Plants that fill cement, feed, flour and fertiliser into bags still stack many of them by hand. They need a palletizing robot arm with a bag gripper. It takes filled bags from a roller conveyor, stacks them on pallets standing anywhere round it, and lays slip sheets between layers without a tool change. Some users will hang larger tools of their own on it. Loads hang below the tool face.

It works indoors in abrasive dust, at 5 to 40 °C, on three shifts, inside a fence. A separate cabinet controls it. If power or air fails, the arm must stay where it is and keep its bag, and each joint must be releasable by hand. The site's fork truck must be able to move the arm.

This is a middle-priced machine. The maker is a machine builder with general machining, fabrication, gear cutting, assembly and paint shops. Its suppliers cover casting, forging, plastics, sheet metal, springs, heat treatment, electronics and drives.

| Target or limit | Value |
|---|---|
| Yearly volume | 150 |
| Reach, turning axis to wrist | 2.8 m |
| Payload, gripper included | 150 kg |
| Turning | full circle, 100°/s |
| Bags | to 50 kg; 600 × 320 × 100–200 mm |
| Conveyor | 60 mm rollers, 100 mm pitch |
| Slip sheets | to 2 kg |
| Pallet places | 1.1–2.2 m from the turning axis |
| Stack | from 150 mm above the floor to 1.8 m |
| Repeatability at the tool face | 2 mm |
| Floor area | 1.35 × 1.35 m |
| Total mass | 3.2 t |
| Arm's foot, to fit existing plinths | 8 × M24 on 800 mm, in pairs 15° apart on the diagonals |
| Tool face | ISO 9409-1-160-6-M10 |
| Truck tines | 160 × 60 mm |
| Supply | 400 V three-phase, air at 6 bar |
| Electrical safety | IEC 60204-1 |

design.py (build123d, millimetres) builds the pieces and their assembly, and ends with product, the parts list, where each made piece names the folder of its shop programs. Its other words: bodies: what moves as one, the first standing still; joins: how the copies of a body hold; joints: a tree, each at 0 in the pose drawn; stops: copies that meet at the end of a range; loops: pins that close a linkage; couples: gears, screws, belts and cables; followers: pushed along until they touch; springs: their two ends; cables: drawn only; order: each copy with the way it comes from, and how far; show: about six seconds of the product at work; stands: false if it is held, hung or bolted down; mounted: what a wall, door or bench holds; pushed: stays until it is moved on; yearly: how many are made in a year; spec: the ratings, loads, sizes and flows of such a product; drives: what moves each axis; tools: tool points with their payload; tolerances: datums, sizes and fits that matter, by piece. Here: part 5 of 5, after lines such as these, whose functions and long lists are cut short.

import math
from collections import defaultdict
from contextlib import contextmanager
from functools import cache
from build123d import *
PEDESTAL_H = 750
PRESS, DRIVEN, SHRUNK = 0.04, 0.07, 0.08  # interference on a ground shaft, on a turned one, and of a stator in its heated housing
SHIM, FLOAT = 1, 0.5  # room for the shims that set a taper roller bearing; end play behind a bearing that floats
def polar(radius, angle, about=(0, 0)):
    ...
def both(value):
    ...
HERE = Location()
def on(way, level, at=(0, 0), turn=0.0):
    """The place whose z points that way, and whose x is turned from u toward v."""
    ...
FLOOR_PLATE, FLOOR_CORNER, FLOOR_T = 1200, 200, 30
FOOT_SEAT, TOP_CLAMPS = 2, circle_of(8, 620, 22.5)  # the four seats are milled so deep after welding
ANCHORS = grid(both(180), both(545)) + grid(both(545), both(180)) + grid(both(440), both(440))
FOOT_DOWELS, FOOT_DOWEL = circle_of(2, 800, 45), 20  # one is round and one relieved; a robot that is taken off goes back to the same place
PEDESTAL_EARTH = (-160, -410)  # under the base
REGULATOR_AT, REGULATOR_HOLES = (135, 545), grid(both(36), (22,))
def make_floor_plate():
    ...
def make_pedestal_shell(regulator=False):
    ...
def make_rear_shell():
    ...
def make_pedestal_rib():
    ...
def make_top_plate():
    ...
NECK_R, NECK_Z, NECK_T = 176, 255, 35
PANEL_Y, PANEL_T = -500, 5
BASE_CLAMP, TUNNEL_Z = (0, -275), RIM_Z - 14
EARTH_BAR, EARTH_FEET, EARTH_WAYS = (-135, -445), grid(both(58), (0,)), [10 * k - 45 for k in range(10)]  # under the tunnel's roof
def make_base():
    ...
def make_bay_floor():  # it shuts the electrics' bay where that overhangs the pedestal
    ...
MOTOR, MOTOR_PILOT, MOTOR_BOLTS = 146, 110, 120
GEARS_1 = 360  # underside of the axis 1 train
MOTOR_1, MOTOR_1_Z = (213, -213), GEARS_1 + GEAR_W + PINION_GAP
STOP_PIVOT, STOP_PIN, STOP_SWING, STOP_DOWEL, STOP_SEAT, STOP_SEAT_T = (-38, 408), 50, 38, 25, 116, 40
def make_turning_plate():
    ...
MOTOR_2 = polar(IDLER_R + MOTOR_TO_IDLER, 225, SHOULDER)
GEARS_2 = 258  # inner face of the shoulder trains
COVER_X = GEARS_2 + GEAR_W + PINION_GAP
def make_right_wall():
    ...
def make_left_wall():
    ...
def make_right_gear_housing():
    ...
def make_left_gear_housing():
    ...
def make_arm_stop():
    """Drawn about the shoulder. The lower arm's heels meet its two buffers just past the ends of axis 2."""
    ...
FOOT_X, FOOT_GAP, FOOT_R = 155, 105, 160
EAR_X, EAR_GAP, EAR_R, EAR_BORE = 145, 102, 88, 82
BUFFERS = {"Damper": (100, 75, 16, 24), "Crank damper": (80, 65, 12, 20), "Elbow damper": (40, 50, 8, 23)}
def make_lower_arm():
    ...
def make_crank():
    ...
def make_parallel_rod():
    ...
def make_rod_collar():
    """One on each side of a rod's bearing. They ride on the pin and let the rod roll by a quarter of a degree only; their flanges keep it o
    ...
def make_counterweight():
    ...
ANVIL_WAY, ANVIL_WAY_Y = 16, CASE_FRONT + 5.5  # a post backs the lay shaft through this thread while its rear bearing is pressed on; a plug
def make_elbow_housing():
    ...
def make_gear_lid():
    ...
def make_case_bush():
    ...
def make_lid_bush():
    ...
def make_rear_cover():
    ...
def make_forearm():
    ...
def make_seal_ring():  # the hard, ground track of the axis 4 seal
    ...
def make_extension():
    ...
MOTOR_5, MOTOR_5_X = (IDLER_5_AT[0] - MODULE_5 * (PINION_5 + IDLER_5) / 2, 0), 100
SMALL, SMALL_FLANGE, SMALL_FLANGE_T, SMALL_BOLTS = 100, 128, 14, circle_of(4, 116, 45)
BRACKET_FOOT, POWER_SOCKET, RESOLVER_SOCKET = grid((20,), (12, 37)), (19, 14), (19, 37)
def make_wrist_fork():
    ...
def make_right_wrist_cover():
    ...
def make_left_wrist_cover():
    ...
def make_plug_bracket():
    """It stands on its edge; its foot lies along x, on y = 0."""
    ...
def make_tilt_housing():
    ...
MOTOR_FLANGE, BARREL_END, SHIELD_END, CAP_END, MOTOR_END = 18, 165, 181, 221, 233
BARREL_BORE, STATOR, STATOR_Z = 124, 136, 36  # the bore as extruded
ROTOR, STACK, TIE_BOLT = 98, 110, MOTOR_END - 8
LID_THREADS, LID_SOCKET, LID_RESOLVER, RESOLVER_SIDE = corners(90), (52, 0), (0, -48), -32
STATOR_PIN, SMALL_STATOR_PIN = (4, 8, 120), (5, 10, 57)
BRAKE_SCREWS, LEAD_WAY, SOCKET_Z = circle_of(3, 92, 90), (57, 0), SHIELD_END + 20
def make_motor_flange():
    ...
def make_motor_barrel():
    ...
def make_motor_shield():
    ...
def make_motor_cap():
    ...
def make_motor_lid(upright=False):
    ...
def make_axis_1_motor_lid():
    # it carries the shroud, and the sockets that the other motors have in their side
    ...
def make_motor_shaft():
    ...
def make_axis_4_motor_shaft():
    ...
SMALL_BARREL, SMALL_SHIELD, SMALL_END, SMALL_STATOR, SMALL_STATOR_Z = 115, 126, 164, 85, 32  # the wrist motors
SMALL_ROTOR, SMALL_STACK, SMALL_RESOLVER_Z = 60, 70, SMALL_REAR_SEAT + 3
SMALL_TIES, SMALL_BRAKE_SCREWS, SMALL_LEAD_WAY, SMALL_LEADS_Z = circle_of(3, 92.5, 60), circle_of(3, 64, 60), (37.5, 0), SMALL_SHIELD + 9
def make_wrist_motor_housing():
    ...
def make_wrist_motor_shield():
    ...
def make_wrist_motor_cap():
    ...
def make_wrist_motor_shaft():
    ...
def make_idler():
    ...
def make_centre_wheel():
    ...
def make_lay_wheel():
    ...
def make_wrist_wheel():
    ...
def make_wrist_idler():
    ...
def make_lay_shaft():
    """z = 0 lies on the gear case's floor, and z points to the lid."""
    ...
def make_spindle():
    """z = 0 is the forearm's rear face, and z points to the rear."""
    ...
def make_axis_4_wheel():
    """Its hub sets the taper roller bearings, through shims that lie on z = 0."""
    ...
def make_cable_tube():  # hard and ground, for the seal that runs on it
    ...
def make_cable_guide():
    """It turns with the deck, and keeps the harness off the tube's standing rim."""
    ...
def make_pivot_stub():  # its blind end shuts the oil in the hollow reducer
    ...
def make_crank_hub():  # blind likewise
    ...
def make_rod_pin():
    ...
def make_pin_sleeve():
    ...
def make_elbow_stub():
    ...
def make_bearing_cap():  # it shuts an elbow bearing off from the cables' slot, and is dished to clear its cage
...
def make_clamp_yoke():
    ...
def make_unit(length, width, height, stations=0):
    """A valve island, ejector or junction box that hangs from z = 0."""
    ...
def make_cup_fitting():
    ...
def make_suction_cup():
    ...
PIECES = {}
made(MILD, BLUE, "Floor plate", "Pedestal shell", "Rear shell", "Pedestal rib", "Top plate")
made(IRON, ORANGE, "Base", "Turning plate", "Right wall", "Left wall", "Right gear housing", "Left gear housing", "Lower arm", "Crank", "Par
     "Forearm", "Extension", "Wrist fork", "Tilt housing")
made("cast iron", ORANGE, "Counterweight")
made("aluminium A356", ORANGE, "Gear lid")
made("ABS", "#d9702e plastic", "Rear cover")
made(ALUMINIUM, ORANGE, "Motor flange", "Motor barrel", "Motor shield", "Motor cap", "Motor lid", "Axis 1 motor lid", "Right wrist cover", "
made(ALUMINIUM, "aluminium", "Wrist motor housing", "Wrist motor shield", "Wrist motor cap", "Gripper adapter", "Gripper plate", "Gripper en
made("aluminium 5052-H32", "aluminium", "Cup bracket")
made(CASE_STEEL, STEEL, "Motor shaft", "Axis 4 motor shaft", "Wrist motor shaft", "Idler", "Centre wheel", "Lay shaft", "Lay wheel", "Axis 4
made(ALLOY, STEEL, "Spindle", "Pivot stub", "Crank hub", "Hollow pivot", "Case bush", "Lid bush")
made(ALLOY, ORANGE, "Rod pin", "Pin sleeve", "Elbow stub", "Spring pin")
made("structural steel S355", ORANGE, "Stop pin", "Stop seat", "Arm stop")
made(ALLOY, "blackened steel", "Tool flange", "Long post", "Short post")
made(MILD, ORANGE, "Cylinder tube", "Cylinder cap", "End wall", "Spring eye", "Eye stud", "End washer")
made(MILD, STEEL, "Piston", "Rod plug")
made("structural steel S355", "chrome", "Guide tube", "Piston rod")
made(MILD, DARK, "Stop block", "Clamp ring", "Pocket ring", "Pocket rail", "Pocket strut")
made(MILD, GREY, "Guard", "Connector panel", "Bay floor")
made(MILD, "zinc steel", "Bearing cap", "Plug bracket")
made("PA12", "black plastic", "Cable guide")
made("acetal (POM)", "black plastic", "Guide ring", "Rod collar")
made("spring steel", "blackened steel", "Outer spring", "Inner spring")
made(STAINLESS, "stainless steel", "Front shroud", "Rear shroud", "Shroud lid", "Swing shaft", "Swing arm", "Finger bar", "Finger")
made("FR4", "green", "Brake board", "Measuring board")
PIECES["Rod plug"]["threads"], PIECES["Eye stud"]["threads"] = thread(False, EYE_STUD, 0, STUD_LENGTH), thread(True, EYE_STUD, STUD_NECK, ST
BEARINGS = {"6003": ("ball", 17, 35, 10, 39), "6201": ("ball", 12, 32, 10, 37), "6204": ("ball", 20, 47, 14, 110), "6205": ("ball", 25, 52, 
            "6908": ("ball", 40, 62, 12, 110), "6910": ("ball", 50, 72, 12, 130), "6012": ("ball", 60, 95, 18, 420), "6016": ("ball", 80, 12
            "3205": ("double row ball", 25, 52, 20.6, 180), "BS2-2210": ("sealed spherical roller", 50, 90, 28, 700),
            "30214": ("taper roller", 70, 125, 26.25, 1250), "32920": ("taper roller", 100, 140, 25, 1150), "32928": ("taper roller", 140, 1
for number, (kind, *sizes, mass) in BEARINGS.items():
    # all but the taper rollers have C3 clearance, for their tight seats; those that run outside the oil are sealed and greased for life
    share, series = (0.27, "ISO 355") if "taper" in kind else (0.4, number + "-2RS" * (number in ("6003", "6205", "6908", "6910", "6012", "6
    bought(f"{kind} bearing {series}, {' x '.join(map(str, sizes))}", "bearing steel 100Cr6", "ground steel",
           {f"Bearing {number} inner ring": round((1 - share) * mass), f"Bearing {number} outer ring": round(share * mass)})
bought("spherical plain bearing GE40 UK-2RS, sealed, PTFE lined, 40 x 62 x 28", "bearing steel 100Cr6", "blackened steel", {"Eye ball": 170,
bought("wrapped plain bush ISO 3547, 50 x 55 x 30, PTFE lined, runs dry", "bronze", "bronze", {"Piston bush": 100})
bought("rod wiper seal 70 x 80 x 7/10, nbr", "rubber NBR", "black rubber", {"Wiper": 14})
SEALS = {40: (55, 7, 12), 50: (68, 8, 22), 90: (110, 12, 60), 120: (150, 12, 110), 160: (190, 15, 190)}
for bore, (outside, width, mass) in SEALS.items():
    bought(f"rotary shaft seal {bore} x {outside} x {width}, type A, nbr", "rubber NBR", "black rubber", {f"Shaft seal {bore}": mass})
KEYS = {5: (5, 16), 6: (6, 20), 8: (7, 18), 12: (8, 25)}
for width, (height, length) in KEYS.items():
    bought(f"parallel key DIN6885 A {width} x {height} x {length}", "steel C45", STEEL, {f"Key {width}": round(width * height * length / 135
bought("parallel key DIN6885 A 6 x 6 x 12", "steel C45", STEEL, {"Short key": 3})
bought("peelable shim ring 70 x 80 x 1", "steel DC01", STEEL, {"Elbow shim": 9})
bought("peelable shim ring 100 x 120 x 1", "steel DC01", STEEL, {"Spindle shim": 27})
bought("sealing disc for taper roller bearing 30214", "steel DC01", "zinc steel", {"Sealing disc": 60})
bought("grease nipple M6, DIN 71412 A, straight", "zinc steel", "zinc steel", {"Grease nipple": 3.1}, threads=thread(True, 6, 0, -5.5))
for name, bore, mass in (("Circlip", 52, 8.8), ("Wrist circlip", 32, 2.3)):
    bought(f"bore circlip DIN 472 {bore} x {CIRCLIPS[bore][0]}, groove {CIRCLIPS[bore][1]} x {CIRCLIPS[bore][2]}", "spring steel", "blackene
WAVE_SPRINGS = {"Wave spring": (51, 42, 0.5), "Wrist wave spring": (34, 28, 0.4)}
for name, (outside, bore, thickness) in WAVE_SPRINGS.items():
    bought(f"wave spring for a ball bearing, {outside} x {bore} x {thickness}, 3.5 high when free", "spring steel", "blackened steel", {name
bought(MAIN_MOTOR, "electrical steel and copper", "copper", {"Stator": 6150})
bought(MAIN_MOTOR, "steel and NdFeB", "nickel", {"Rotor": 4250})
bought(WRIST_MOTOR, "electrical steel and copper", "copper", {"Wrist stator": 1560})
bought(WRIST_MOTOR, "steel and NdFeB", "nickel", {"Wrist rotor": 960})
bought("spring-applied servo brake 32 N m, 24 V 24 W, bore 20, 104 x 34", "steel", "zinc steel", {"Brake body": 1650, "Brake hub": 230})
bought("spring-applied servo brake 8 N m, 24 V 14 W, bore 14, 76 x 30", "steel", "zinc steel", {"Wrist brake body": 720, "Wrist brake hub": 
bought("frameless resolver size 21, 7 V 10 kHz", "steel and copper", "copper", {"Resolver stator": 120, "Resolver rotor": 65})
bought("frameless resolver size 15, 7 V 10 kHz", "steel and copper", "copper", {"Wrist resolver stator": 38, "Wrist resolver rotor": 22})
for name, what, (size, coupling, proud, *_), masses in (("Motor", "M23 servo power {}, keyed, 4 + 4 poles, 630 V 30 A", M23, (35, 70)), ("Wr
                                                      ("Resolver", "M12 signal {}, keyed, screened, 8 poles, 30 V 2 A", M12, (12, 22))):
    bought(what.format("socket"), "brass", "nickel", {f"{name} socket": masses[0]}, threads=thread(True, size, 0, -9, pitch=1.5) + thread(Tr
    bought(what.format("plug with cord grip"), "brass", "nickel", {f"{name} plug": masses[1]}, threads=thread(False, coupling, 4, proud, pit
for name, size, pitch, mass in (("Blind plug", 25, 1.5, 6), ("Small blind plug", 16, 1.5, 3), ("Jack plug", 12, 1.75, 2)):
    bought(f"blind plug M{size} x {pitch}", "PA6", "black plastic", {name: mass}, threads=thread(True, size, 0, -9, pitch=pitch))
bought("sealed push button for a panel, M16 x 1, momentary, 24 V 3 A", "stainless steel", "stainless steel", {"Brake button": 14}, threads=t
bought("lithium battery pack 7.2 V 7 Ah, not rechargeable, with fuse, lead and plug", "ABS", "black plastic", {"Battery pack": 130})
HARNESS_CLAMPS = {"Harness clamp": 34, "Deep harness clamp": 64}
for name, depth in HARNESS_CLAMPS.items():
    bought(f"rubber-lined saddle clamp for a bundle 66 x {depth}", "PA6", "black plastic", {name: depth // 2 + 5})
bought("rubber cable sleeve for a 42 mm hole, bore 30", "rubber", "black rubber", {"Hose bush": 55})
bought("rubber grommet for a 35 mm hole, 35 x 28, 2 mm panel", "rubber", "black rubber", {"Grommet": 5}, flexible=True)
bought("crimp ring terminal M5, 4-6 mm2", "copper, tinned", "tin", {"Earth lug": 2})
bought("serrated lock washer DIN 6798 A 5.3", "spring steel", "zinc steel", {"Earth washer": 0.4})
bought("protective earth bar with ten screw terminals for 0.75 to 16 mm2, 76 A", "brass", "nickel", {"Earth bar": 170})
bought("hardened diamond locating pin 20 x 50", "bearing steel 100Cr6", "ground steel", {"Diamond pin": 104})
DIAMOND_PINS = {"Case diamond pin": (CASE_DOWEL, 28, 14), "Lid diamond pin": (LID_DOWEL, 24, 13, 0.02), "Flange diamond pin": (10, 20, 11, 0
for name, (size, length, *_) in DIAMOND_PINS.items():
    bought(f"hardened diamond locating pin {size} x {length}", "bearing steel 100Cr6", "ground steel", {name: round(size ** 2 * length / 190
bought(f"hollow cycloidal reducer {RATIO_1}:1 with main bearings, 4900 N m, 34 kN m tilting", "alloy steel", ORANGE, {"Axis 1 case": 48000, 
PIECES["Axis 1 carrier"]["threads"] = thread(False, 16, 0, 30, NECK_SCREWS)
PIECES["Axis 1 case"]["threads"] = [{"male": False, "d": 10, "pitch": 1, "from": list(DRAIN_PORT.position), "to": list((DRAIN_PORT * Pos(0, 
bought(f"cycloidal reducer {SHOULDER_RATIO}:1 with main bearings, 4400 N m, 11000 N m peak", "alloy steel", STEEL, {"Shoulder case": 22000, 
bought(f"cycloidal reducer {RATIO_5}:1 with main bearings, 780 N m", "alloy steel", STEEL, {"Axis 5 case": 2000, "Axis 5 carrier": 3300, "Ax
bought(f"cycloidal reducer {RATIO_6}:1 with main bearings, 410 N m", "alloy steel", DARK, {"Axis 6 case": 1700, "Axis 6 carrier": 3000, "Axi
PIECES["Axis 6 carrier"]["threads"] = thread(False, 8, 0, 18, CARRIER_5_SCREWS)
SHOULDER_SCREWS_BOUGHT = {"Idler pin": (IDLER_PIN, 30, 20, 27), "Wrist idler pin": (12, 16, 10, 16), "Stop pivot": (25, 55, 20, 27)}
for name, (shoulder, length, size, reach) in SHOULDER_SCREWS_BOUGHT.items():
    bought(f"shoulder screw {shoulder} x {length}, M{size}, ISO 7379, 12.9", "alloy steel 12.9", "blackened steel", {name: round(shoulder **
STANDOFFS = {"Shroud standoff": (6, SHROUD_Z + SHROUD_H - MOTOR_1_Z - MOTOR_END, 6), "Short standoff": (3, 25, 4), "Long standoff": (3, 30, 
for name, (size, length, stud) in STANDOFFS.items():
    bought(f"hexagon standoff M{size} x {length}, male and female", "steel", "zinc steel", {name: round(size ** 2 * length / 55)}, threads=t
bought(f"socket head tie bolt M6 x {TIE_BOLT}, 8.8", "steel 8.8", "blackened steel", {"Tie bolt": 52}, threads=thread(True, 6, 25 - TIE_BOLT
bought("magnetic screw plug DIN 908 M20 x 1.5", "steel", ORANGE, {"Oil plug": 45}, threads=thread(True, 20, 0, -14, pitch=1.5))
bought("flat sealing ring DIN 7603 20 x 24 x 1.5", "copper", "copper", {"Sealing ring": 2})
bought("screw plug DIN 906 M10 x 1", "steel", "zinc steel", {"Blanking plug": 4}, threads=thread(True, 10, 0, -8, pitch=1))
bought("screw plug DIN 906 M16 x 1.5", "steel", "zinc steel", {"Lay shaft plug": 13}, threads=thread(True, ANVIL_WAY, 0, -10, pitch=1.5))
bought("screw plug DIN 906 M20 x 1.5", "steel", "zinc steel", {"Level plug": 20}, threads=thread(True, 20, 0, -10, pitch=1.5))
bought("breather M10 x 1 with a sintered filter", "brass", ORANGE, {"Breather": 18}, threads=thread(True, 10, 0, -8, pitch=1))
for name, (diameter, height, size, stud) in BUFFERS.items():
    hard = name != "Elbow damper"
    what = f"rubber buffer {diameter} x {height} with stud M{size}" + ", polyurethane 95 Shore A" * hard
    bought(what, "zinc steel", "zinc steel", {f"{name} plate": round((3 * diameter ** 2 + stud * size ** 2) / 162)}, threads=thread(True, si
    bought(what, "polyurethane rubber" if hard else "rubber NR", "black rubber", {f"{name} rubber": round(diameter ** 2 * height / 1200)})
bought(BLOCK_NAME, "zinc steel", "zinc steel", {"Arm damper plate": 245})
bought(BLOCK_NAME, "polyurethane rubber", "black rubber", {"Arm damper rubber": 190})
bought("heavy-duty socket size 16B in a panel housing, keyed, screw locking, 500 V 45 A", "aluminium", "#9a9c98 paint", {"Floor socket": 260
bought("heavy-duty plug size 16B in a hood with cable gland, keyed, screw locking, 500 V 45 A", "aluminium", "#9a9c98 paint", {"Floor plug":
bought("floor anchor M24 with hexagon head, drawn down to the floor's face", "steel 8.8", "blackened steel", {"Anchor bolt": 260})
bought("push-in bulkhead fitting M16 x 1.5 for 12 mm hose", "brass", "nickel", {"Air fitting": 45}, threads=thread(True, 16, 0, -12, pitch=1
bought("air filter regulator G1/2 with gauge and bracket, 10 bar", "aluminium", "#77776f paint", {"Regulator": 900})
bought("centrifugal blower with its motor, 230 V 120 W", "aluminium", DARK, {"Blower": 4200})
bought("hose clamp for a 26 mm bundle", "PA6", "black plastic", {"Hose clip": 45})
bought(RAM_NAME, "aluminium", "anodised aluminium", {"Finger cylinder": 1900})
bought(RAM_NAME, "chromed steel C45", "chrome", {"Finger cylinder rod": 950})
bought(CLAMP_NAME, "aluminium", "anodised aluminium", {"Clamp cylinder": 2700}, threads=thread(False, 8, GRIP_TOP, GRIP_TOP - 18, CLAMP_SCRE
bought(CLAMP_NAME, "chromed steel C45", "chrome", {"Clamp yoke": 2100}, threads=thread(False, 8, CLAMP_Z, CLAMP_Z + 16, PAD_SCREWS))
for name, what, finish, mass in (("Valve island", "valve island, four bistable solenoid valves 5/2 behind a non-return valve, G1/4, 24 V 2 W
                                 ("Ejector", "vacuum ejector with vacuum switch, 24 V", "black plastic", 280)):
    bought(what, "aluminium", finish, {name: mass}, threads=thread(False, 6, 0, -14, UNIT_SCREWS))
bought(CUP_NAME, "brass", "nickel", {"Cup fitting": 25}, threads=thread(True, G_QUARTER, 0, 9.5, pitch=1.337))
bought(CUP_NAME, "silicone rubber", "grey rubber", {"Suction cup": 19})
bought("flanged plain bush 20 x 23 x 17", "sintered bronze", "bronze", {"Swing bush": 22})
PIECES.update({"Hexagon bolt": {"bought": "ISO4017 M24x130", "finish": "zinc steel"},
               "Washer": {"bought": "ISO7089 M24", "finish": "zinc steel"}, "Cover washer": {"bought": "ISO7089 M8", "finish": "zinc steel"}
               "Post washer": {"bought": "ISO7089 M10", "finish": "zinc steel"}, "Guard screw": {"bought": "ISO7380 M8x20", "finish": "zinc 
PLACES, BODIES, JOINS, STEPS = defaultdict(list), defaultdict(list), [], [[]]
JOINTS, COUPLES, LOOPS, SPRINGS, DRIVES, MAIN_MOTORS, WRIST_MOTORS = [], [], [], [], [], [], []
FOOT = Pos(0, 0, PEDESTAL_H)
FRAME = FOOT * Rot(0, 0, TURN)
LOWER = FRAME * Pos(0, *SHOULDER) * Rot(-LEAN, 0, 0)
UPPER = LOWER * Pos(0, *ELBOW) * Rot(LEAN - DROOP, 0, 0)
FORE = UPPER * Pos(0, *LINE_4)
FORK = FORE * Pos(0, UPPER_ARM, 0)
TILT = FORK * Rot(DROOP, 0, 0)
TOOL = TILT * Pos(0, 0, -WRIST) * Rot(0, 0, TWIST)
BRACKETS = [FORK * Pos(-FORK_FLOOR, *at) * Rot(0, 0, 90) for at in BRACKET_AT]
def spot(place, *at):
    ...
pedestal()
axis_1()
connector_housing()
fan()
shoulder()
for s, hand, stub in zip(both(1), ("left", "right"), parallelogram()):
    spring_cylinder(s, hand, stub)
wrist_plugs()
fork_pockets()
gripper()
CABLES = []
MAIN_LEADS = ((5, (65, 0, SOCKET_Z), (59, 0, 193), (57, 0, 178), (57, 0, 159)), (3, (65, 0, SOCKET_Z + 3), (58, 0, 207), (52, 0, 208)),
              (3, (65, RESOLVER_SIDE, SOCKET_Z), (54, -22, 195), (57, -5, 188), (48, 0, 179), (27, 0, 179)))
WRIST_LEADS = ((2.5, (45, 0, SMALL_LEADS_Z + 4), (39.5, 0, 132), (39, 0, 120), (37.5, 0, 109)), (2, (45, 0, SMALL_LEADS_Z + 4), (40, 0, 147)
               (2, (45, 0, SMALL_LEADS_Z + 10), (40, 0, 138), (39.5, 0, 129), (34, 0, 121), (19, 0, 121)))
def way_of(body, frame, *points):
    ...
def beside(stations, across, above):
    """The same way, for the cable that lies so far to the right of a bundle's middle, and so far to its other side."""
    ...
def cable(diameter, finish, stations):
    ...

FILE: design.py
def harness():
    rising = way_of("base", FOOT, (0, -305, 88), (0, -255, 88), (0, -130, 84), (0, -28, 130), (0, 0, 205), (0, 0, 260)) + way_of("frame", FRAME, (0, 0, 380), (0, 0, 436))
    # between its clamps on the deck and the lower arm it hangs in a loop of 750 mm, of which axis 2 takes 680 when it leans right back
    climbing = (way_of("frame", FRAME, (0, 45, 470), (0, 120, 448), (0, 180, 448), (0, 320, 452), (0, 505, 480)) + way_of("lower arm", LOWER, (0, 395, -55), (0, 320, 36), (0, 215, 72), (0, 160, 93), (0, 120, 109), (0, 82, 150), (0, 75, 240))
                + way_of("lower arm", LOWER, (0, 80, 430), (0, 55, 720), (0, 14, 890), (0, 10, 955)) + way_of("upper arm", UPPER, (0, 5, -25), (0, -35, 42), (0, -100, 74), (0, -160, 84), (0, -215, 70), (0, -255, 56)))
    looping = way_of("upper arm", UPPER, (0, -302, 50), (0, -336, 82), (0, -350, 125), (0, -392, 180), (0, -372, 222), (0, -320, 225)) + way_of("forearm", FORE, (0, -200, 0), (0, 100, 0), (0, 380, 0))

    def round_the_wall(k):
        """On the deck, under the crank, and round the right wall's front edge."""
        return way_of("frame", FRAME, (45 + 14 * k, 10 - 16 * k, 468), (66 + 12 * k, 110, 452), (62 + 12 * k, 290, 452), (180, 368 - 14 * k, 460), (285 - 14 * k, 300, 450), (325 - 14 * k, 150, 445))

    def up_the_shroud(k):
        return way_of("frame", FRAME, (362 - 14 * k, -20, 425), (392 - 14 * k, -130, 490), (372 - 10 * k, -200, 640))

    def into(motor, socket, plug, *before):
        """Straight into a plug on a main motor."""
        body, at = MAIN_MOTORS[motor - 1]
        place = at * (Pos(*socket, MOTOR_END) if motor == 1 else on("+X", MOTOR / 2, (socket, SOCKET_Z)))
        return [*before, *way_of(body, FRAME if motor < 4 else UPPER, *[spot((FRAME if motor < 4 else UPPER).inverse() * place, 0, 0, plug[-1] + out) for out in (22, -4)])]

    def aside(stations):
        return [(body, frame, (x, y - 7, z + 7)) for body, frame, (x, y, z) in stations]

    ways = {1: round_the_wall(1) + up_the_shroud(0) + way_of("frame", FRAME, *[(x, MOTOR_1[1], z) for x, z in ((330, GROMMET_Z - 6), (285, GROMMET_Z + 2), (225, 738))]),
            2: round_the_wall(0)[:4] + way_of("frame", FRAME, (320, 335, 480), (450, 235, 540)),
            3: way_of("frame", FRAME, (-35, -45, 470), (-90, -88, 462), (-135, -128, 470), (-190, -160, 530), (-260, -165, 580), (-370, -150, 545), (-450, -110, 390), (-COVER_X - SOCKET_Z, MOTOR_2[0] - 30, 368)),
            4: way_of("upper arm", UPPER, (29, -266, 26), (37, -254, -7), (52, -205, -24), (165, -140, 45), (205, -55, 70))}  # motor 4's turn close under the housing, clear of the rod
    ends = {number: (into(number, LID_SOCKET if number == 1 else 0, M23, *way), into(number, LID_RESOLVER if number == 1 else RESOLVER_SIDE, M12, *aside(way))) for number, way in ways.items()}
    cheek = way_of("forearm", FORK, (-25, -430, 0), (-48, -360, 0), (-76, -300, 0), (-100, -215, 0))
    for number, s, at in zip((5, 6), (1, -1), BRACKETS):
        ends[number] = []
        for k, (size, socket, plug) in enumerate(((8, POWER_SOCKET, M17), (5, RESOLVER_SOCKET, M12))):
            x, y, z = spot(FORK.inverse() * at, 0, *socket)
            lane = s * (5 + 10 * (abs(z) > 55))
            ends[number].append([(body, frame, (u, v, lane)) for body, frame, (u, v, _) in cheek] + way_of("forearm", FORK, (-114, -170, 1.3 * lane), (x, y - plug[-1] - 26, z - 12 * s), (x, y - plug[-1] + 4, z)))
            # the motor's own two leads, from its cap to the sockets
            cap = SMALL / 2 - 4.5
            lead = (way_of("forearm", FORK, (MOTOR_5_X - SMALL_LEADS_Z - 3 - 8 * k, MOTOR_5[0] - cap, 4 * k), (-31, -330, 2 + 4 * k), (-46, -355, 24), (-66, -330, 28), (-80, -270, 24), (-98, -205, 25), (-118, -150, 8 + 9 * k), (-135, -70, 8 + 9 * k), (-136, -5, 22 + 10 * k)) if number == 5 else
                    way_of("wrist", TILT, (-cap, 0, 18 + 5 * k), (-64, 7 * k - 3, 9), (-108, 0, 8 * k - 4)) + way_of("forearm", FORK, (-134, 10 - 14 * k, -20)))
            cable(size, "black rubber", lead + way_of("forearm", FORK, (x, y + 40, z - 8 * s), (x, y + 9, z)))

    def route(start, row, column, reach):
        """From the connector panel, in its place in the bundle, as far as the deck, the elbow or the forearm."""
        x, y = start
        lead = way_of("base", FOOT, (x, PANEL_Y + y, 70 + 6 * row), (0.55 * x + 8 * column, -385, 82 + 11 * row))
        return lead + beside(rising, 15 * column, -15 * row) + beside(climbing, 15 * column, 15 * (row + 1)) * (reach > 0) + beside(looping, 13 * (column + 0.5), 13 * (row + 1)) * (reach > 1)

    brake_y, measuring_y = STANDOFFS["Short standoff"][1] + BOARD_T, STANDOFFS["Short standoff"][1] + STANDOFFS["Long standoff"][1] + 2 * BOARD_T
    power, sheaths = (SOCKETS[0][0], 8), []  # where the brake's and the earth's cores enter each power cable
    for number, size, reach, own, resolver in ((1, 13, 0, (0.5, 0.5), (1.5, 0.5)), (2, 13, 0, (0.5, -0.5), (1.5, -0.5)), (3, 13, 0, (0.5, -1.5), (1.5, -1.5)),
                                               (4, 12, 1, (-0.5, 1.5), (-1.5, 1.5)), (5, 9, 2, (-0.5, 0.5), (-1.5, 0.5)), (6, 9, 2, (-0.5, -1.5), (-1.5, -1.5))):
        lead, x, button = route(power, *own, reach), BOARD_AT[0] - SOCKET_PITCH * (number - 3.5), BOARD_AT[0] + BUTTONS[-number][0]
        cable(size, "black rubber", lead + ends[number][0])
        sheaths.append(lead[1][2])
        cable(3, "grey plastic", way_of("base", FOOT, (x, PANEL_Y + brake_y + 6, 90), (x, PANEL_Y + brake_y + 20, 106), (x, PANEL_Y + measuring_y + 8, 112), (20, -412, 92 + 2 * number)) + lead[1:2])
        cable(3, "grey plastic", way_of("base", FOOT, (button, PANEL_Y + 14, BOARD_AT[1]), (button, PANEL_Y + 19, 40), (x, PANEL_Y + 24, 16), (x, PANEL_Y + brake_y + 18, 20), (x, PANEL_Y + brake_y + 6, 38)))
        cable(5, "black rubber", way_of("base", FOOT, (x, PANEL_Y + measuring_y + 6, 90), (x, PANEL_Y + measuring_y + 24, 90)) + route((x, 0), *resolver, reach)[1:] + ends[number][1])
    lead = route(power, 0.5, 1.5, 0)
    sheaths.append(lead[1][2])
    cable(6, "black rubber", lead + round_the_wall(2) + up_the_shroud(1) + way_of("frame", FRAME, (362, -212, 790), (350, -213, 835), (322, -213, 845)))
    (earth_x, earth_z), (strap_x, strap_y), (bar_x, bar_y) = EARTH, PEDESTAL_EARTH, EARTH_BAR
    earths = [(4, (earth_x, PANEL_Y + 3, earth_z + 18), (earth_x, PANEL_Y + 10, earth_z + 34), (earth_x + 10, PANEL_Y + 35, 74)),
              (5, (SOCKETS[0][0] - 20, PANEL_Y + 8, 72), (SOCKETS[0][0] - 12, PANEL_Y + 34, 70)),
              (4, (strap_x + 18, strap_y, FOOT_SEAT + 3), (strap_x + 38, strap_y - 8, 20), (strap_x + 12, bar_y + 5, 55))]
    earths += [(3, start, ((bar_x + x + start[0]) / 2, bar_y + 24, 62)) for x, start in zip(EARTH_WAYS[3:], sorted(sheaths))]
    for x, (size, *way) in zip(EARTH_WAYS, earths):  # panel, socket, pedestal, six motors and blower
        cable(size, "#8fae2e plastic", way_of("base", FOOT, *way, (bar_x + x, bar_y, TUNNEL_Z - 28), (bar_x + x, bar_y, TUNNEL_Z - 7)))

    outside = (way_of("forearm", FORE, (0, 445, 15), (0, 470, 60), (0, 472, 120), (0, 540, 175), (0, 650, 134), (0, 690, 134), (0, 1065, 134), (0, 1105, 134))
               + way_of("forearm", FORK, (0, -252, 144), (0, -215, 146), (110, -50, 215), (150, 140, 195), (150, 215, 50))
               + way_of("gripper", TOOL, (120, 70, -10), (125, -80, -25), (90, -170, -60)))
    cable(10, "black rubber", route((SOCKETS[1][0], 8), -0.5, -0.5, 2) + beside(outside, 6, 0) + way_of("gripper", TOOL, (80, -205, -90), (JUNCTION_AT[0], -232, -92)))
    past_the_boards = way_of("base", FOOT, (AIR_INLET[0], PANEL_Y + 7, AIR_INLET[1]), (AIR_INLET[0] - 2, -440, 42), (175, -398, 55))
    cable(12, "black rubber", past_the_boards + route((AIR_INLET[0], 7), -1.5, -0.5, 2)[1:] + beside(outside, -6, 0) + way_of("gripper", TOOL, (20, -185, -100), (-60, -200, -92), (VALVES_AT[0], -235, -88)))
    inlet = BOARD_AT[0] - BOARD[0] / 2 + 2
    for start, y, z in ((SOCKETS[1][0], measuring_y + 4, 72), (SOCKETS[0][0], brake_y + 5, 64)):
        cable(6, "grey plastic", way_of("base", FOOT, (start, PANEL_Y + 8, 90), (start + 25, PANEL_Y + y + 8, 92), (35, PANEL_Y + y, z + 4), (inlet, PANEL_Y + y, z)))
    cable(3, "red plastic", way_of("base", FOOT, (BATTERY_AT[0] + 50, PANEL_Y + 20, BATTERY_AT[1]), (15, PANEL_Y + 30, 38), (40, PANEL_Y + measuring_y + 4, 46), (inlet, PANEL_Y + measuring_y + 4, 46)))

    from_the_lid = [(diameter, (*socket, CAP_END + 4), *points) for socket, (diameter, _, *points) in zip((LID_SOCKET, LID_SOCKET, LID_RESOLVER), MAIN_LEADS)]
    from_the_lid[2] = (*from_the_lid[2][:2], (4, -50, 218), (25, -52, 215), (45, -35, 205), *from_the_lid[2][2:])
    for motors, leads in ((MAIN_MOTORS[:1], from_the_lid), (MAIN_MOTORS[1:], MAIN_LEADS), (WRIST_MOTORS, WRIST_LEADS)):
        for (body, at), (diameter, *points) in [(motor, lead) for motor in motors for lead in leads]:
            cable(diameter, "red plastic", way_of(body, at, *points))

    for half in (TOOL, TOOL * Rot(0, 0, 180)):  # air on the gripper
        ram = "left ram" if half == TOOL else "right ram"
        for k, x in enumerate((RAM_X - RAM_EYE - 18, RAM_X - RAM_EYE - RAM_BODY + 18)):
            port = -50 - 12 * k
            valve = [(port, -305, -100)] if half == TOOL else [(port, -235, -90), (port - 15, -150, -165), (port - 25, 200, -175), (port - 15, 295, -155)]
            cable(8, "#c9a23a plastic", way_of("gripper", TOOL, *valve) + way_of("gripper", half, (0.5 * x, -350, -135)) + way_of(ram, half, (x, -RAM_Y, RAM_Z + 75), (x, -RAM_Y, RAM_Z + 30)))
        box = [(JUNCTION_AT[0], -308, -105)] if half == TOOL else [(JUNCTION_AT[0] + 40, -232, -105), (115, -100, -185), (90, 290, -160)]
        cable(4, "black rubber", way_of("gripper", TOOL, *box) + way_of("gripper", half, (20, -352, -150)) + way_of(ram, half, (10, -RAM_Y + 10, RAM_Z + 65), (10, -RAM_Y + 10, RAM_Z + 34)))
        ejector = EJECTORS_AT[half == TOOL][0]  # each side's two cups have an ejector and a valve of their own
        cable(8, "#c9a23a plastic", way_of("gripper", TOOL, (-118 + ejector / 10, -235, -90), (-122 + ejector / 10, -100, -130), (-105 + ejector / 10, 150, -130), (ejector - 32, 215, -100), (ejector - 25, 257, -88)))
        cable(4, "black rubber", way_of("gripper", TOOL, (100 + ejector / 10, -232, -105), (105 + ejector / 10, -100, -140), (100 + ejector / 10, 150, -125), (ejector + 32, 220, -105), (ejector + 28, 257, -90)))
        for y in both(CUPS_Y):
            cable(8, "#c9a23a plastic", way_of("gripper", TOOL, (ejector, 257, -88), (ejector, 215, -125), (1.3 * ejector, 150, -150)) + way_of("gripper", half, (140, y, -160), (235, y, CUP_AT[1] - 8), (CUP_AT[0] - 9, y, CUP_AT[1])))
    for x, z in ((-100, GRIP_TOP - 30), (-88, CLAMP_Z + 40)):
        cable(8, "#c9a23a plastic", way_of("gripper", TOOL, (x, -235, -90), (x, -120, -120), (-70, 0, z), (-23, 0, z)))
    for way in (((16, -270, -95), (-21, -270, -95)), ((50, -232, -105), (55, -120, -130), (55, -20, -130), (23, 0, -130))):
        cable(4, "black rubber", way_of("gripper", TOOL, *way))  # from the junction box to the valves and the clamp's switches

    for diameter, (x, z), shift in ((28, SOCKETS[0], -14), (18, SOCKETS[1], 14)):  # the floor cables
        cable(diameter, "#b9b2a0 plastic", way_of("base", FOOT, (x, -620, z), (x, -650, z - 6), (0.8 * x + shift, -705, z - 70), (-30 + shift, -690, -130), (-35 + shift, -680, -420), (-45 + shift, -680, -640), (-160, -690 - shift, -700),
                                                 (-420, -690 - shift, diameter / 2 - PEDESTAL_H), (-720, -640 - shift, diameter / 2 - PEDESTAL_H)))
    for x, y, z in ((-38, -680, -205), (-39, -680, -372)):  # cable ties
        cable(3, "black plastic", way_of("base", FOOT, *[(x + u, y + 0.7 * v, z) for u, v in [polar(31, 45 * k) for k in range(9)]]))
    x, z = SOCKETS[0]
    cable(9, "#b9b2a0 plastic", way_of("base", FOOT, (x - 20, -590, z - 20), (x - 55, -605, 10), (x - 82, -610, -125), (x - 10, -630, -150), (-70, -660, -200), (-62, -680, -420)))  # the thin one is tied to them
    x, z = REGULATOR_AT
    cable(18, "#b8452f rubber", way_of("base", HERE, (x - 46, -457, z), (20, -462, z - 10), (-70, -470, 440), (-130, -480, 220), (-190, -520, 68), (-420, -625, 42), (-720, -590, 9)))
    cable(18, "#b9b2a0 plastic", way_of("base", HERE, (x + 46, -457, z), (x + 85, -470, z + 30), (x + 85, -540, 660), (AIR_INLET[0], -595, 750), (AIR_INLET[0], -560, PEDESTAL_H + AIR_INLET[1]), (AIR_INLET[0], -530, PEDESTAL_H + AIR_INLET[1])))


harness()
ANCHOR_BOLTS = [f"Anchor bolt-{k + 1}" for k in range(len(ANCHORS))]


def copies(name, piece):
    return [place * piece for place in PLACES[name]]


if __name__ == "__main__":
    assembly = Compound(children=[
        *copies("Floor plate", make_floor_plate()),  # Floor plate
        *copies("Rear shell", make_rear_shell()),  # Rear shell
        *copies("Pedestal shell", make_pedestal_shell()),  # Pedestal shell
        *copies("Pedestal rib", make_pedestal_rib()),  # Pedestal rib
        *copies("Top plate", make_top_plate()),  # Top plate
        *copies("Washer", make_spun(0, [(44, 4)], [(25, 4)], 0)),  # Washer
        *copies("Anchor bolt", make_hexagon_bolt(FLOOR_T + 4)),  # Anchor bolt
        *copies("Regulator", make_regulator()),  # Regulator
        *copies("Turning plate", make_turning_plate()),  # Turning plate
        *copies("Idler", make_idler()),  # Idler
        *copies("Bearing 3205 inner ring", make_inner_ring(*BEARINGS["3205"][1:4])),  # Bearing 3205 inner ring
        *copies("Bearing 3205 outer ring", make_outer_ring(*BEARINGS["3205"][1:4])),  # Bearing 3205 outer ring
        *copies("Idler pin", make_shoulder_screw(*SHOULDER_SCREWS_BOUGHT["Idler pin"])),  # Idler pin
        *copies("Circlip", make_circlip(52)),  # Circlip
        *copies("Axis 1 case", make_axis_1_case()),  # Axis 1 case
        *copies("Axis 1 carrier", make_axis_1_carrier()),  # Axis 1 carrier
        *copies("Axis 1 input", make_main_input(150, GEARS_1 - NECK_Z)),  # Axis 1 input
        *copies("Key 12", make_key(12, *KEYS[12])),  # Key 12
        *copies("Centre wheel", make_centre_wheel()),  # Centre wheel
        *copies("Cable tube", make_cable_tube()),  # Cable tube
        *copies("Cable guide", make_cable_guide()),  # Cable guide
        *copies("Harness clamp", make_harness_clamp(HARNESS_CLAMPS["Harness clamp"])),  # Harness clamp
        *copies("Deep harness clamp", make_harness_clamp(HARNESS_CLAMPS["Deep harness clamp"])),  # Deep harness clamp
        *copies("Shaft seal 90", make_shaft_seal(90, *SEALS[90][:2])),  # Shaft seal 90
        *copies("Base", make_base()),  # Base
        *copies("Bay floor", make_bay_floor()),  # Bay floor
        *copies("Stop block", make_stop_block()),  # Stop block
        *copies("Hexagon bolt", make_hexagon_bolt(130)),  # Hexagon bolt
        *copies("Motor flange", make_motor_flange()),  # Motor flange
        *copies("Bearing 6910 inner ring", make_inner_ring(*BEARINGS["6910"][1:4])),  # Bearing 6910 inner ring
        *copies("Bearing 6910 outer ring", make_outer_ring(*BEARINGS["6910"][1:4])),  # Bearing 6910 outer ring
        *copies("Motor shaft", make_motor_shaft()),  # Motor shaft
        *copies("Shaft seal 50", make_shaft_seal(50, *SEALS[50][:2])),  # Shaft seal 50
        *copies("Motor barrel", make_motor_barrel()),  # Motor barrel
        *copies("Stator", make_stator(STATOR, ROTOR + 2, STACK, 12, STATOR_PIN[0], STATOR_PIN[2] - STATOR_Z)),  # Stator
        *copies("Rotor", make_spun(0, [(ROTOR, STACK)], [(56, STACK)])),  # Rotor
        *copies("Bearing 6205 inner ring", make_inner_ring(*BEARINGS["6205"][1:4])),  # Bearing 6205 inner ring
        *copies("Bearing 6205 outer ring", make_outer_ring(*BEARINGS["6205"][1:4])),  # Bearing 6205 outer ring
        *copies("Motor shield", make_motor_shield()),  # Motor shield
        *copies("Resolver rotor", make_spun(0, [(35, 15)], [(22, 15)])),  # Resolver rotor
        *copies("Resolver stator", make_spun(0, [(52, 15)], [(35.6, 15)])),  # Resolver stator
        *copies("Key 6", make_key(6, *KEYS[6])),  # Key 6
        *copies("Brake body", make_brake_body(104, 34, 80, 20, BRAKE_SCREWS, 5, 28)),  # Brake body
        *copies("Brake hub", make_brake_hub(80, 20, 6, 2.8)),  # Brake hub
        *copies("Motor cap", make_motor_cap()),  # Motor cap
        *copies("Axis 1 motor lid", make_axis_1_motor_lid()),  # Axis 1 motor lid
        *copies("Tie bolt", make_cap_screw(6, TIE_BOLT)),  # Tie bolt
        *copies("Blind plug", make_screw_plug(25, 9, 30)),  # Blind plug
        *copies("Motor socket", make_motor_socket(*M23)),  # Motor socket
        *copies("Motor plug", make_motor_plug(*M23)),  # Motor plug
        *copies("Resolver socket", make_motor_socket(*M12)),  # Resolver socket
        *copies("Resolver plug", make_motor_plug(*M12)),  # Resolver plug
        *copies("Small blind plug", make_screw_plug(16, 9, 20)),  # Small blind plug
        *copies("Wave spring", make_wave_spring(*WAVE_SPRINGS["Wave spring"])),  # Wave spring
        *copies("Sealing ring", make_spun(0, [(24, 1.5)], [(20.2, 1.5)], 0)),  # Sealing ring
        *copies("Oil plug", make_screw_plug(20, 14, 25)),  # Oil plug
        *copies("Level plug", make_screw_plug(20, 10, 0)),  # Level plug
        *copies("Breather", make_breather()),  # Breather
        *copies("Stop pin", make_stop_pin()),  # Stop pin
        *copies("Stop seat", make_stop_seat()),  # Stop seat
        *copies("Stop pivot", make_shoulder_screw(*SHOULDER_SCREWS_BOUGHT["Stop pivot"])),  # Stop pivot
        *copies("Damper plate", make_damper_plate(*BUFFERS["Damper"])),  # Damper plate
        *copies("Damper rubber", make_damper_rubber(*BUFFERS["Damper"])),  # Damper rubber
        *copies("Arm damper plate", make_arm_damper_plate()),  # Arm damper plate
        *copies("Arm damper rubber", make_arm_damper_rubber()),  # Arm damper rubber
        *copies("Crank damper plate", make_damper_plate(*BUFFERS["Crank damper"])),  # Crank damper plate
        *copies("Crank damper rubber", make_damper_rubber(*BUFFERS["Crank damper"])),  # Crank damper rubber
        *copies("Elbow damper plate", make_damper_plate(*BUFFERS["Elbow damper"])),  # Elbow damper plate
        *copies("Elbow damper rubber", make_damper_rubber(*BUFFERS["Elbow damper"])),  # Elbow damper rubber
        *copies("Arm stop", make_arm_stop()),  # Arm stop
        *copies("Right wall", make_right_wall()),  # Right wall
        *copies("Left wall", make_left_wall()),  # Left wall
        *copies("Connector panel", make_connector_panel()),  # Connector panel
        *copies("Brake button", make_brake_button()),  # Brake button
        *copies("Battery pack", make_battery_pack()),  # Battery pack
        *copies("Short standoff", make_standoff(*STANDOFFS["Short standoff"])),  # Short standoff
        *copies("Brake board", make_brake_board()),  # Brake board
        *copies("Long standoff", make_standoff(*STANDOFFS["Long standoff"])),  # Long standoff
        *copies("Measuring board", make_measuring_board()),  # Measuring board
        *copies("Floor socket", make_floor_socket()),  # Floor socket
        *copies("Floor plug", make_floor_plug()),  # Floor plug
        *copies("Air fitting", make_air_fitting()),  # Air fitting
        *copies("Earth bar", make_earth_bar()),  # Earth bar
        *copies("Earth lug", make_earth_lug()),  # Earth lug
        *copies("Earth washer", make_spun(0, [(10, 1)], [(5.3, 1)], 0)),  # Earth washer
        *copies("Guard", make_guard()),  # Guard
        *copies("Guard screw", make_button_screw(8, 20)),  # Guard screw
        *copies("Shroud standoff", make_standoff(*STANDOFFS["Shroud standoff"])),  # Shroud standoff
        *copies("Rear shroud", make_rear_shroud()),  # Rear shroud
        *copies("Front shroud", make_front_shroud()),  # Front shroud
        *copies("Shroud lid", make_shroud_lid()),  # Shroud lid
        *copies("Grommet", make_grommet()),  # Grommet
        *copies("Blower", make_blower()),  # Blower
        *copies("Lower arm", make_lower_arm()),  # Lower arm
        *copies("Crank", make_crank()),  # Crank
        *copies("Bearing 6016 inner ring", make_inner_ring(*BEARINGS["6016"][1:4])),  # Bearing 6016 inner ring
        *copies("Bearing 6016 outer ring", make_outer_ring(*BEARINGS["6016"][1:4])),  # Bearing 6016 outer ring
        *copies("Pivot stub", make_pivot_stub()),  # Pivot stub
        *copies("Bearing 61840 inner ring", make_inner_ring(*BEARINGS["61840"][1:4])),  # Bearing 61840 inner ring
        *copies("Bearing 61840 outer ring", make_outer_ring(*BEARINGS["61840"][1:4])),  # Bearing 61840 outer ring
        *copies("Crank hub", make_crank_hub()),  # Crank hub
        *copies("Shoulder case", make_shoulder_case()),  # Shoulder case
        *copies("Shoulder carrier", make_shoulder_carrier()),  # Shoulder carrier
        *copies("Shoulder input", make_main_input(128, GEARS_2 - FOOT_X)),  # Shoulder input
        *copies("Right gear housing", make_right_gear_housing()),  # Right gear housing
        *copies("Motor lid", make_motor_lid()),  # Motor lid
        *copies("Left gear housing", make_left_gear_housing()),  # Left gear housing
        *copies("Parallel rod", make_parallel_rod()),  # Parallel rod
        *copies("Bearing BS2-2210 inner ring", make_inner_ring(*BEARINGS["BS2-2210"][1:4])),  # Bearing BS2-2210 inner ring
        *copies("Bearing BS2-2210 outer ring", make_outer_ring(*BEARINGS["BS2-2210"][1:4])),  # Bearing BS2-2210 outer ring
        *copies("Rod collar", make_rod_collar()),  # Rod collar
        *copies("Rod pin", make_rod_pin()),  # Rod pin
        *copies("Pin sleeve", make_pin_sleeve()),  # Pin sleeve
        *copies("Elbow housing", make_elbow_housing()),  # Elbow housing
        *copies("Bearing 30214 inner ring", make_taper_cone(*BEARINGS["30214"][1:4])),  # Bearing 30214 inner ring
        *copies("Bearing 30214 outer ring", make_taper_cup(*BEARINGS["30214"][1:4])),  # Bearing 30214 outer ring
        *copies("Sealing disc", make_spun(0, [(125, 1.5)], [(EAR_BORE + 0.5, 1.5)], 0.3)),  # Sealing disc
        *copies("Bearing cap", make_bearing_cap()),  # Bearing cap
        *copies("Grease nipple", make_grease_nipple_nipple()),  # Grease nipple
        *copies("Forearm", make_forearm()),  # Forearm
        *copies("Seal ring", make_seal_ring()),  # Seal ring
        *copies("Hose bush", make_hose_bush()),  # Hose bush
        *copies("Shaft seal 160", make_shaft_seal(160, *SEALS[160][:2])),  # Shaft seal 160
        *copies("Bearing 32928 inner ring", make_taper_cone(*BEARINGS["32928"][1:4])),  # Bearing 32928 inner ring
        *copies("Bearing 32928 outer ring", make_taper_cup(*BEARINGS["32928"][1:4])),  # Bearing 32928 outer ring
        *copies("Spindle", make_spindle()),  # Spindle
        *copies("Bearing 32920 inner ring", make_taper_cone(*BEARINGS["32920"][1:4])),  # Bearing 32920 inner ring
        *copies("Bearing 32920 outer ring", make_taper_cup(*BEARINGS["32920"][1:4])),  # Bearing 32920 outer ring
        *copies("Lay shaft", make_lay_shaft()),  # Lay shaft
        *copies("Case bush", make_case_bush()),  # Case bush
        *copies("Lid bush", make_lid_bush()),  # Lid bush
        *copies("Key 8", make_key(8, *KEYS[8])),  # Key 8
        *copies("Lay wheel", make_lay_wheel()),  # Lay wheel
        *copies("Bearing 6204 inner ring", make_inner_ring(*BEARINGS["6204"][1:4])),  # Bearing 6204 inner ring
        *copies("Bearing 6204 outer ring", make_outer_ring(*BEARINGS["6204"][1:4])),  # Bearing 6204 outer ring
        *copies("Spindle shim", make_spun(0, [(120, SHIM)], [(100.2, SHIM)], 0)),  # Spindle shim
        *copies("Axis 4 wheel", make_axis_4_wheel()),  # Axis 4 wheel
        *copies("Bearing 6305 inner ring", make_inner_ring(*BEARINGS["6305"][1:4])),  # Bearing 6305 inner ring
        *copies("Bearing 6305 outer ring", make_outer_ring(*BEARINGS["6305"][1:4])),  # Bearing 6305 outer ring
        *copies("Gear lid", make_gear_lid()),  # Gear lid
        *copies("Shaft seal 120", make_shaft_seal(120, *SEALS[120][:2])),  # Shaft seal 120
        *copies("Rear cover", make_rear_cover()),  # Rear cover
        *copies("Cover washer", make_spun(0, [(16, 1.6)], [(8.4, 1.6)], 0)),  # Cover washer
        *copies("Axis 4 motor shaft", make_axis_4_motor_shaft()),  # Axis 4 motor shaft
        *copies("Extension", make_extension()),  # Extension
        *copies("Wrist fork", make_wrist_fork()),  # Wrist fork
        *copies("Blanking plug", make_screw_plug(10, 8, 0)),  # Blanking plug
        *copies("Tilt housing", make_tilt_housing()),  # Tilt housing
        *copies("Wrist motor housing", make_wrist_motor_housing()),  # Wrist motor housing
        *copies("Bearing 6908 inner ring", make_inner_ring(*BEARINGS["6908"][1:4])),  # Bearing 6908 inner ring
        *copies("Bearing 6908 outer ring", make_outer_ring(*BEARINGS["6908"][1:4])),  # Bearing 6908 outer ring

        *copies("Wrist motor shaft", make_wrist_motor_shaft()),  # Wrist motor shaft
        *copies("Shaft seal 40", make_shaft_seal(40, *SEALS[40][:2])),  # Shaft seal 40
        *copies("Wrist stator", make_stator(SMALL_STATOR, SMALL_ROTOR + 1, SMALL_STACK, 7, SMALL_STATOR_PIN[0], SMALL_STATOR_PIN[2] - SMALL_STATOR_Z)),  # Wrist stator
        *copies("Wrist rotor", make_spun(0, [(SMALL_ROTOR, SMALL_STACK)], [(36, SMALL_STACK)])),  # Wrist rotor
        *copies("Bearing 6003 inner ring", make_inner_ring(*BEARINGS["6003"][1:4])),  # Bearing 6003 inner ring
        *copies("Bearing 6003 outer ring", make_outer_ring(*BEARINGS["6003"][1:4])),  # Bearing 6003 outer ring
        *copies("Wrist motor shield", make_wrist_motor_shield()),  # Wrist motor shield
        *copies("Wrist resolver rotor", make_spun(0, [(25.4, 9.5)], [(15, 9.5)])),  # Wrist resolver rotor
        *copies("Wrist resolver stator", make_spun(0, [(37, 9.5)], [(26, 9.5)])),  # Wrist resolver stator
        *copies("Key 5", make_key(5, *KEYS[5])),  # Key 5
        *copies("Wrist brake body", make_brake_body(76, 30, 54, 14, SMALL_BRAKE_SCREWS, 4, 22)),  # Wrist brake body
        *copies("Wrist brake hub", make_brake_hub(54, 14, 5, 2.3)),  # Wrist brake hub
        *copies("Wrist motor cap", make_wrist_motor_cap()),  # Wrist motor cap
        *copies("Wrist motor socket", make_motor_socket(*M17)),  # Wrist motor socket
        *copies("Wrist motor plug", make_motor_plug(*M17)),  # Wrist motor plug
        *copies("Plug bracket", make_plug_bracket()),  # Plug bracket
        *copies("Wrist wave spring", make_wave_spring(*WAVE_SPRINGS["Wrist wave spring"])),  # Wrist wave spring
        *copies("Axis 6 case", make_axis_6_case()),  # Axis 6 case
        *copies("Axis 6 carrier", make_axis_6_carrier()),  # Axis 6 carrier
        *copies("Axis 6 input", make_axis_6_input()),  # Axis 6 input
        *copies("Tool flange", make_tool_flange()),  # Tool flange
        *copies("Axis 5 case", make_axis_5_case()),  # Axis 5 case
        *copies("Axis 5 carrier", make_axis_5_carrier()),  # Axis 5 carrier
        *copies("Axis 5 input", make_axis_5_input()),  # Axis 5 input
        *copies("Bearing 6012 inner ring", make_inner_ring(*BEARINGS["6012"][1:4])),  # Bearing 6012 inner ring
        *copies("Bearing 6012 outer ring", make_outer_ring(*BEARINGS["6012"][1:4])),  # Bearing 6012 outer ring
        *copies("Hollow pivot", make_hollow_pivot()),  # Hollow pivot
        *copies("Short key", make_key(6, 6, 12)),  # Short key
        *copies("Wrist wheel", make_wrist_wheel()),  # Wrist wheel
        *copies("Wrist idler", make_wrist_idler()),  # Wrist idler
        *copies("Bearing 6201 inner ring", make_inner_ring(*BEARINGS["6201"][1:4])),  # Bearing 6201 inner ring
        *copies("Bearing 6201 outer ring", make_outer_ring(*BEARINGS["6201"][1:4])),  # Bearing 6201 outer ring
        *copies("Wrist idler pin", make_shoulder_screw(*SHOULDER_SCREWS_BOUGHT["Wrist idler pin"])),  # Wrist idler pin
        *copies("Wrist circlip", make_circlip(32)),  # Wrist circlip
        *copies("Right wrist cover", make_right_wrist_cover()),  # Right wrist cover
        *copies("Left wrist cover", make_left_wrist_cover()),  # Left wrist cover
        *copies("Hose clip", make_hose_clip()),  # Hose clip
        *copies("Elbow shim", make_spun(0, [(80, SHIM)], [(70.2, SHIM)], 0)),  # Elbow shim
        *copies("Elbow stub", make_elbow_stub()),  # Elbow stub
        *copies("Counterweight", make_counterweight()),  # Counterweight
        *copies("Spring pin", make_spring_pin()),  # Spring pin
        *copies("Cylinder tube", make_cylinder_tube()),  # Cylinder tube
        *copies("End wall", make_end_wall()),  # End wall
        *copies("Guide ring", make_guide_ring()),  # Guide ring
        *copies("Wiper", make_wiper()),  # Wiper
        *copies("Clamp ring", make_clamp_ring()),  # Clamp ring
        *copies("Outer spring", make_outer_spring()),  # Outer spring
        *copies("Inner spring", make_inner_spring()),  # Inner spring
        *copies("Piston", make_piston()),  # Piston
        *copies("Piston rod", make_piston_rod()),  # Piston rod
        *copies("Piston bush", make_piston_bush()),  # Piston bush
        *copies("Cylinder cap", make_cylinder_cap()),  # Cylinder cap
        *copies("Jack plug", make_screw_plug(12, 9, 17)),  # Jack plug
        *copies("Spring eye", make_spring_eye()),  # Spring eye
        *copies("Guide tube", make_guide_tube()),  # Guide tube
        *copies("Eye stud", make_eye_stud()),  # Eye stud
        *copies("Rod plug", make_rod_plug()),  # Rod plug
        *copies("Eye ball", make_eye_ball()),  # Eye ball
        *copies("Eye race", make_eye_race()),  # Eye race
        *copies("End washer", make_end_washer()),  # End washer
        *copies("Pocket rail", make_pocket_rail()),  # Pocket rail
        *copies("Pocket ring", make_pocket_ring()),  # Pocket ring
        *copies("Pocket strut", make_pocket_strut()),  # Pocket strut
        *copies("Gripper plate", make_gripper_plate()),  # Gripper plate
        *copies("Clamp cylinder", make_clamp_cylinder()),  # Clamp cylinder
        *copies("Clamp yoke", make_clamp_yoke()),  # Clamp yoke
        *copies("Clamp pad", make_clamp_pad()),  # Clamp pad
        *copies("Valve island", make_unit(130, 70, 45, 4)),  # Valve island
        *copies("Junction box", make_unit(120, 76, 60)),  # Junction box
        *copies("Ejector", make_unit(100, 26, 50)),  # Ejector
        *copies("Gripper end", make_gripper_end()),  # Gripper end
        *copies("Swing bush", make_spun(-14.5, [(BUSH + PRESS, 0), (30, 2.5)], [(SHAFT + 0.05, 2.5)])),  # Swing bush
        *copies("Finger bar", make_finger_bar()),  # Finger bar
        *copies("Finger", make_finger()),  # Finger
        *copies("Swing arm", make_swing_arm()),  # Swing arm
        *copies("Swing shaft", make_swing_shaft()),  # Swing shaft
        *copies("Finger cylinder", make_finger_cylinder()),  # Finger cylinder
        *copies("Finger cylinder rod", make_finger_cylinder_rod()),  # Finger cylinder rod
        *copies("Long post", make_long_post()),  # Long post
        *copies("Short post", make_short_post()),  # Short post
        *copies("Post washer", make_spun(0, [(20, 2)], [(10.5, 2)], 0)),  # Post washer
        *copies("Cup bracket", make_cup_bracket()),  # Cup bracket
        *copies("Cup fitting", make_cup_fitting()),  # Cup fitting
        *copies("Suction cup", make_suction_cup()),  # Suction cup
        *copies("Gripper adapter", make_gripper_adapter()),  # Gripper adapter
        *copies("Dowel 4x12", make_dowel(4, 12)),  # Dowel 4x12
        *copies("Dowel 5x10", make_dowel(5, 10)),  # Dowel 5x10
        *copies("Dowel 6x45", make_dowel(6, 45)),  # Dowel 6x45
        *copies("Dowel 4x8", make_dowel(4, 8)),  # Dowel 4x8
        *copies("Dowel 8x24", make_dowel(8, 24)),  # Dowel 8x24
        *copies("Dowel 10x28", make_dowel(10, 28)),  # Dowel 10x28
        *copies("Dowel 16x40", make_dowel(16, 40)),  # Dowel 16x40
        *copies("Dowel 16x70", make_dowel(16, 70)),  # Dowel 16x70
        *copies("Dowel 20x50", make_dowel(20, 50)),  # Dowel 20x50
        *copies("Diamond pin", make_diamond_pin(FOOT_DOWEL, 50, 26)),  # Diamond pin
        *copies("Case diamond pin", make_diamond_pin(*DIAMOND_PINS["Case diamond pin"])),  # Case diamond pin
        *copies("Lid diamond pin", make_diamond_pin(*DIAMOND_PINS["Lid diamond pin"])),  # Lid diamond pin
        *copies("Flange diamond pin", make_diamond_pin(*DIAMOND_PINS["Flange diamond pin"])),  # Flange diamond pin
        *copies("Lay shaft plug", make_screw_plug(ANVIL_WAY, 10, 0)),  # Lay shaft plug
        *copies("Dowel 25x70", make_dowel(25, 70)),  # Dowel 25x70
        *copies("Screw M3x8", make_cap_screw(3, 8)),  # Screw M3x8
        *copies("Screw M4x8", make_cap_screw(4, 8)),  # Screw M4x8
        *copies("Screw M4x10", make_cap_screw(4, 10)),  # Screw M4x10
        *copies("Screw M4x30", make_cap_screw(4, 30)),  # Screw M4x30
        *copies("Screw M4x60", make_cap_screw(4, 60)),  # Screw M4x60
        *copies("Screw M5x8", make_cap_screw(5, 8)),  # Screw M5x8
        *copies("Screw M5x16", make_cap_screw(5, 16)),  # Screw M5x16
        *copies("Screw M5x40", make_cap_screw(5, 40)),  # Screw M5x40
        *copies("Screw M6x12", make_cap_screw(6, 12)),  # Screw M6x12
        *copies("Screw M6x16", make_cap_screw(6, 16)),  # Screw M6x16
        *copies("Screw M6x25", make_cap_screw(6, 25)),  # Screw M6x25
        *copies("Screw M6x60", make_cap_screw(6, 60)),  # Screw M6x60
        *copies("Screw M8x16", make_cap_screw(8, 16)),  # Screw M8x16
        *copies("Screw M8x20", make_cap_screw(8, 20)),  # Screw M8x20
        *copies("Screw M8x25", make_cap_screw(8, 25)),  # Screw M8x25
        *copies("Screw M8x30", make_cap_screw(8, 30)),  # Screw M8x30
        *copies("Screw M8x40", make_cap_screw(8, 40)),  # Screw M8x40
        *copies("Screw M10x35", make_cap_screw(10, 35)),  # Screw M10x35
        *copies("Screw M10x50", make_cap_screw(10, 50)),  # Screw M10x50
        *copies("Screw M10x60", make_cap_screw(10, 60)),  # Screw M10x60
        *copies("Screw M10x65", make_cap_screw(10, 65)),  # Screw M10x65
        *copies("Screw M10x80", make_cap_screw(10, 80)),  # Screw M10x80
        *copies("Screw M12x30", make_cap_screw(12, 30)),  # Screw M12x30
        *copies("Screw M12x40", make_cap_screw(12, 40)),  # Screw M12x40
        *copies("Screw M12x45", make_cap_screw(12, 45)),  # Screw M12x45
        *copies("Screw M12x50", make_cap_screw(12, 50)),  # Screw M12x50
        *copies("Screw M16x35", make_cap_screw(16, 35)),  # Screw M16x35
        *copies("Screw M16x40", make_cap_screw(16, 40)),  # Screw M16x40
        *copies("Screw M16x45", make_cap_screw(16, 45)),  # Screw M16x45
        *copies("Screw M16x60", make_cap_screw(16, 60)),  # Screw M16x60
        *copies("Screw M16x70", make_cap_screw(16, 70)),  # Screw M16x70
        *copies("Screw M16x90", make_cap_screw(16, 90)),  # Screw M16x90
        *copies("Screw M16x140", make_cap_screw(16, 140)),  # Screw M16x140
        *copies("Screw M20x70", make_cap_screw(20, 70)),  # Screw M20x70
        *copies("Screw M20x80", make_cap_screw(20, 80)),  # Screw M20x80
    ])

product = {
    "name": "Six-axis palletizing robot with parallel rod, pedestal and bag gripper",
    "yearly": 150,
    "pieces": PIECES,
    "bodies": BODIES,
    "joins": JOINS,
    "joints": JOINTS,
    "stops": [{"joint": "stop pin", "at": s * STOP_SWING, "between": ["Stop pin-1", "Stop seat-1"]} for s in both(1)],
    "followers": [{"joint": "stop pin", "between": ["Stop pin-1", "Base-1"], "pushed": True}],
    "loops": LOOPS,
    "couples": COUPLES,
    "springs": SPRINGS,
    "drives": DRIVES,
    "tolerances": {"together": [["Turning plate", "Right wall"], ["Turning plate", "Left wall"]]},
    "tools": [{"on": "Tool flange-1", "at": spot(TOOL), "payload_kg": 150}],
    # The robot works inside a fence. The controller stands in its own cabinet, with a breaker or fuse for each supply below;
    # its two contactors cut the drives and drop the brakes when a stop button or gate switch opens.
    # Earth: from the left socket to the earth bar, which is screwed to bare iron in the base. Each lead has a terminal of its own there:
    #   the socket's, the panel's, the pedestal's, and a core of each cable to the six motors and the blower.
    # Drives, 400 V three-phase from the cabinet, by the thick floor cable and the left socket:
    #   motors 1 to 3, 16 A and 45 A peak, a 13 mm cable each (4 x 4 mm2); motor 4, held to 24 A, a 12 mm cable; motors 5 and 6, 5 A and 13 A peak, a 9 mm cable each.
    #   Each ends in a power plug, M23 or M17, which also takes the brake's two cores and the two of the thermistor in the winding; a hot winding stops the drives.
    # Brakes, 24 V 6 A, by the left socket and the brake board: 1 A for axes 1 to 4, 0.6 A for 5 and 6. A button on the panel frees each by hand,
    #   and a 33 V clamp lets the coil's current die in a few milliseconds.
    # Blower, 230 V 0.6 A, by the left socket and its own 6 mm cable.
    # Measuring board, 24 V 0.4 A and a serial line, by the thin floor cable and the right socket: it feeds the six resolvers with 7 V 10 kHz and reads them, through a 5 mm cable
    #   and an M12 plug each. Without the 24 V the battery pack runs it, and it wakes the resolvers often enough to go on counting their turns.
    # Gripper, 24 V 1 A, by the right socket and a 10 mm cable to the junction box: four valves, the ejectors' vacuum switches and the cylinders' switches.
    # Air, 6 bar: red hose, regulator, panel fitting, a 12 mm hose through the arm to the valve island, 8 mm hoses to the three cylinders, the two ejectors and their cups.
    #   The valves keep their place and a non-return valve keeps the air, so the fingers stay shut when power or air fails.
    # A cable is one line here, however many cores it has, and the harness's ties and its slack in the hollow axes aren't drawn
    "cables": CABLES,
    "order": STEPS[0],
    "stands": False,
    "mounted": ["Floor plate-1", *ANCHOR_BOLTS],
    "show": [{"move": {"clamp": 120}, "seconds": 0.4},
             {"move": {"axis 2": -17, "axis 3": -35, "axis 5": 35}, "seconds": 1},
             {"move": {"axis 1": -95, "axis 2": 10, "axis 3": -22, "axis 5": 22, "axis 6": 90}, "seconds": 1.4},
             {"move": {"axis 2": 20, "axis 3": -4, "axis 5": 4}, "seconds": 0.6},
             {"move": {"left fingers": RAM_STROKE, "right fingers": RAM_STROKE, "clamp": 0}, "seconds": 0.5},
             {"move": {"axis 1": -40, "axis 2": -10, "axis 3": -35, "axis 4": 75, "axis 5": 10, "axis 6": 40}, "seconds": 1.1},
             {"move": {"axis 1": 0, "axis 2": 0, "axis 3": 0, "axis 4": 0, "axis 5": 0, "axis 6": 0}, "seconds": 1.1},
             {"move": {"left fingers": 0, "right fingers": 0}, "seconds": 0.4}],
    "spec": {"grams": 2850000, "volts": 400, "mates": [["Tool flange-1", "PCD 160"], ["Base-1", "PCD 800"]]},
}
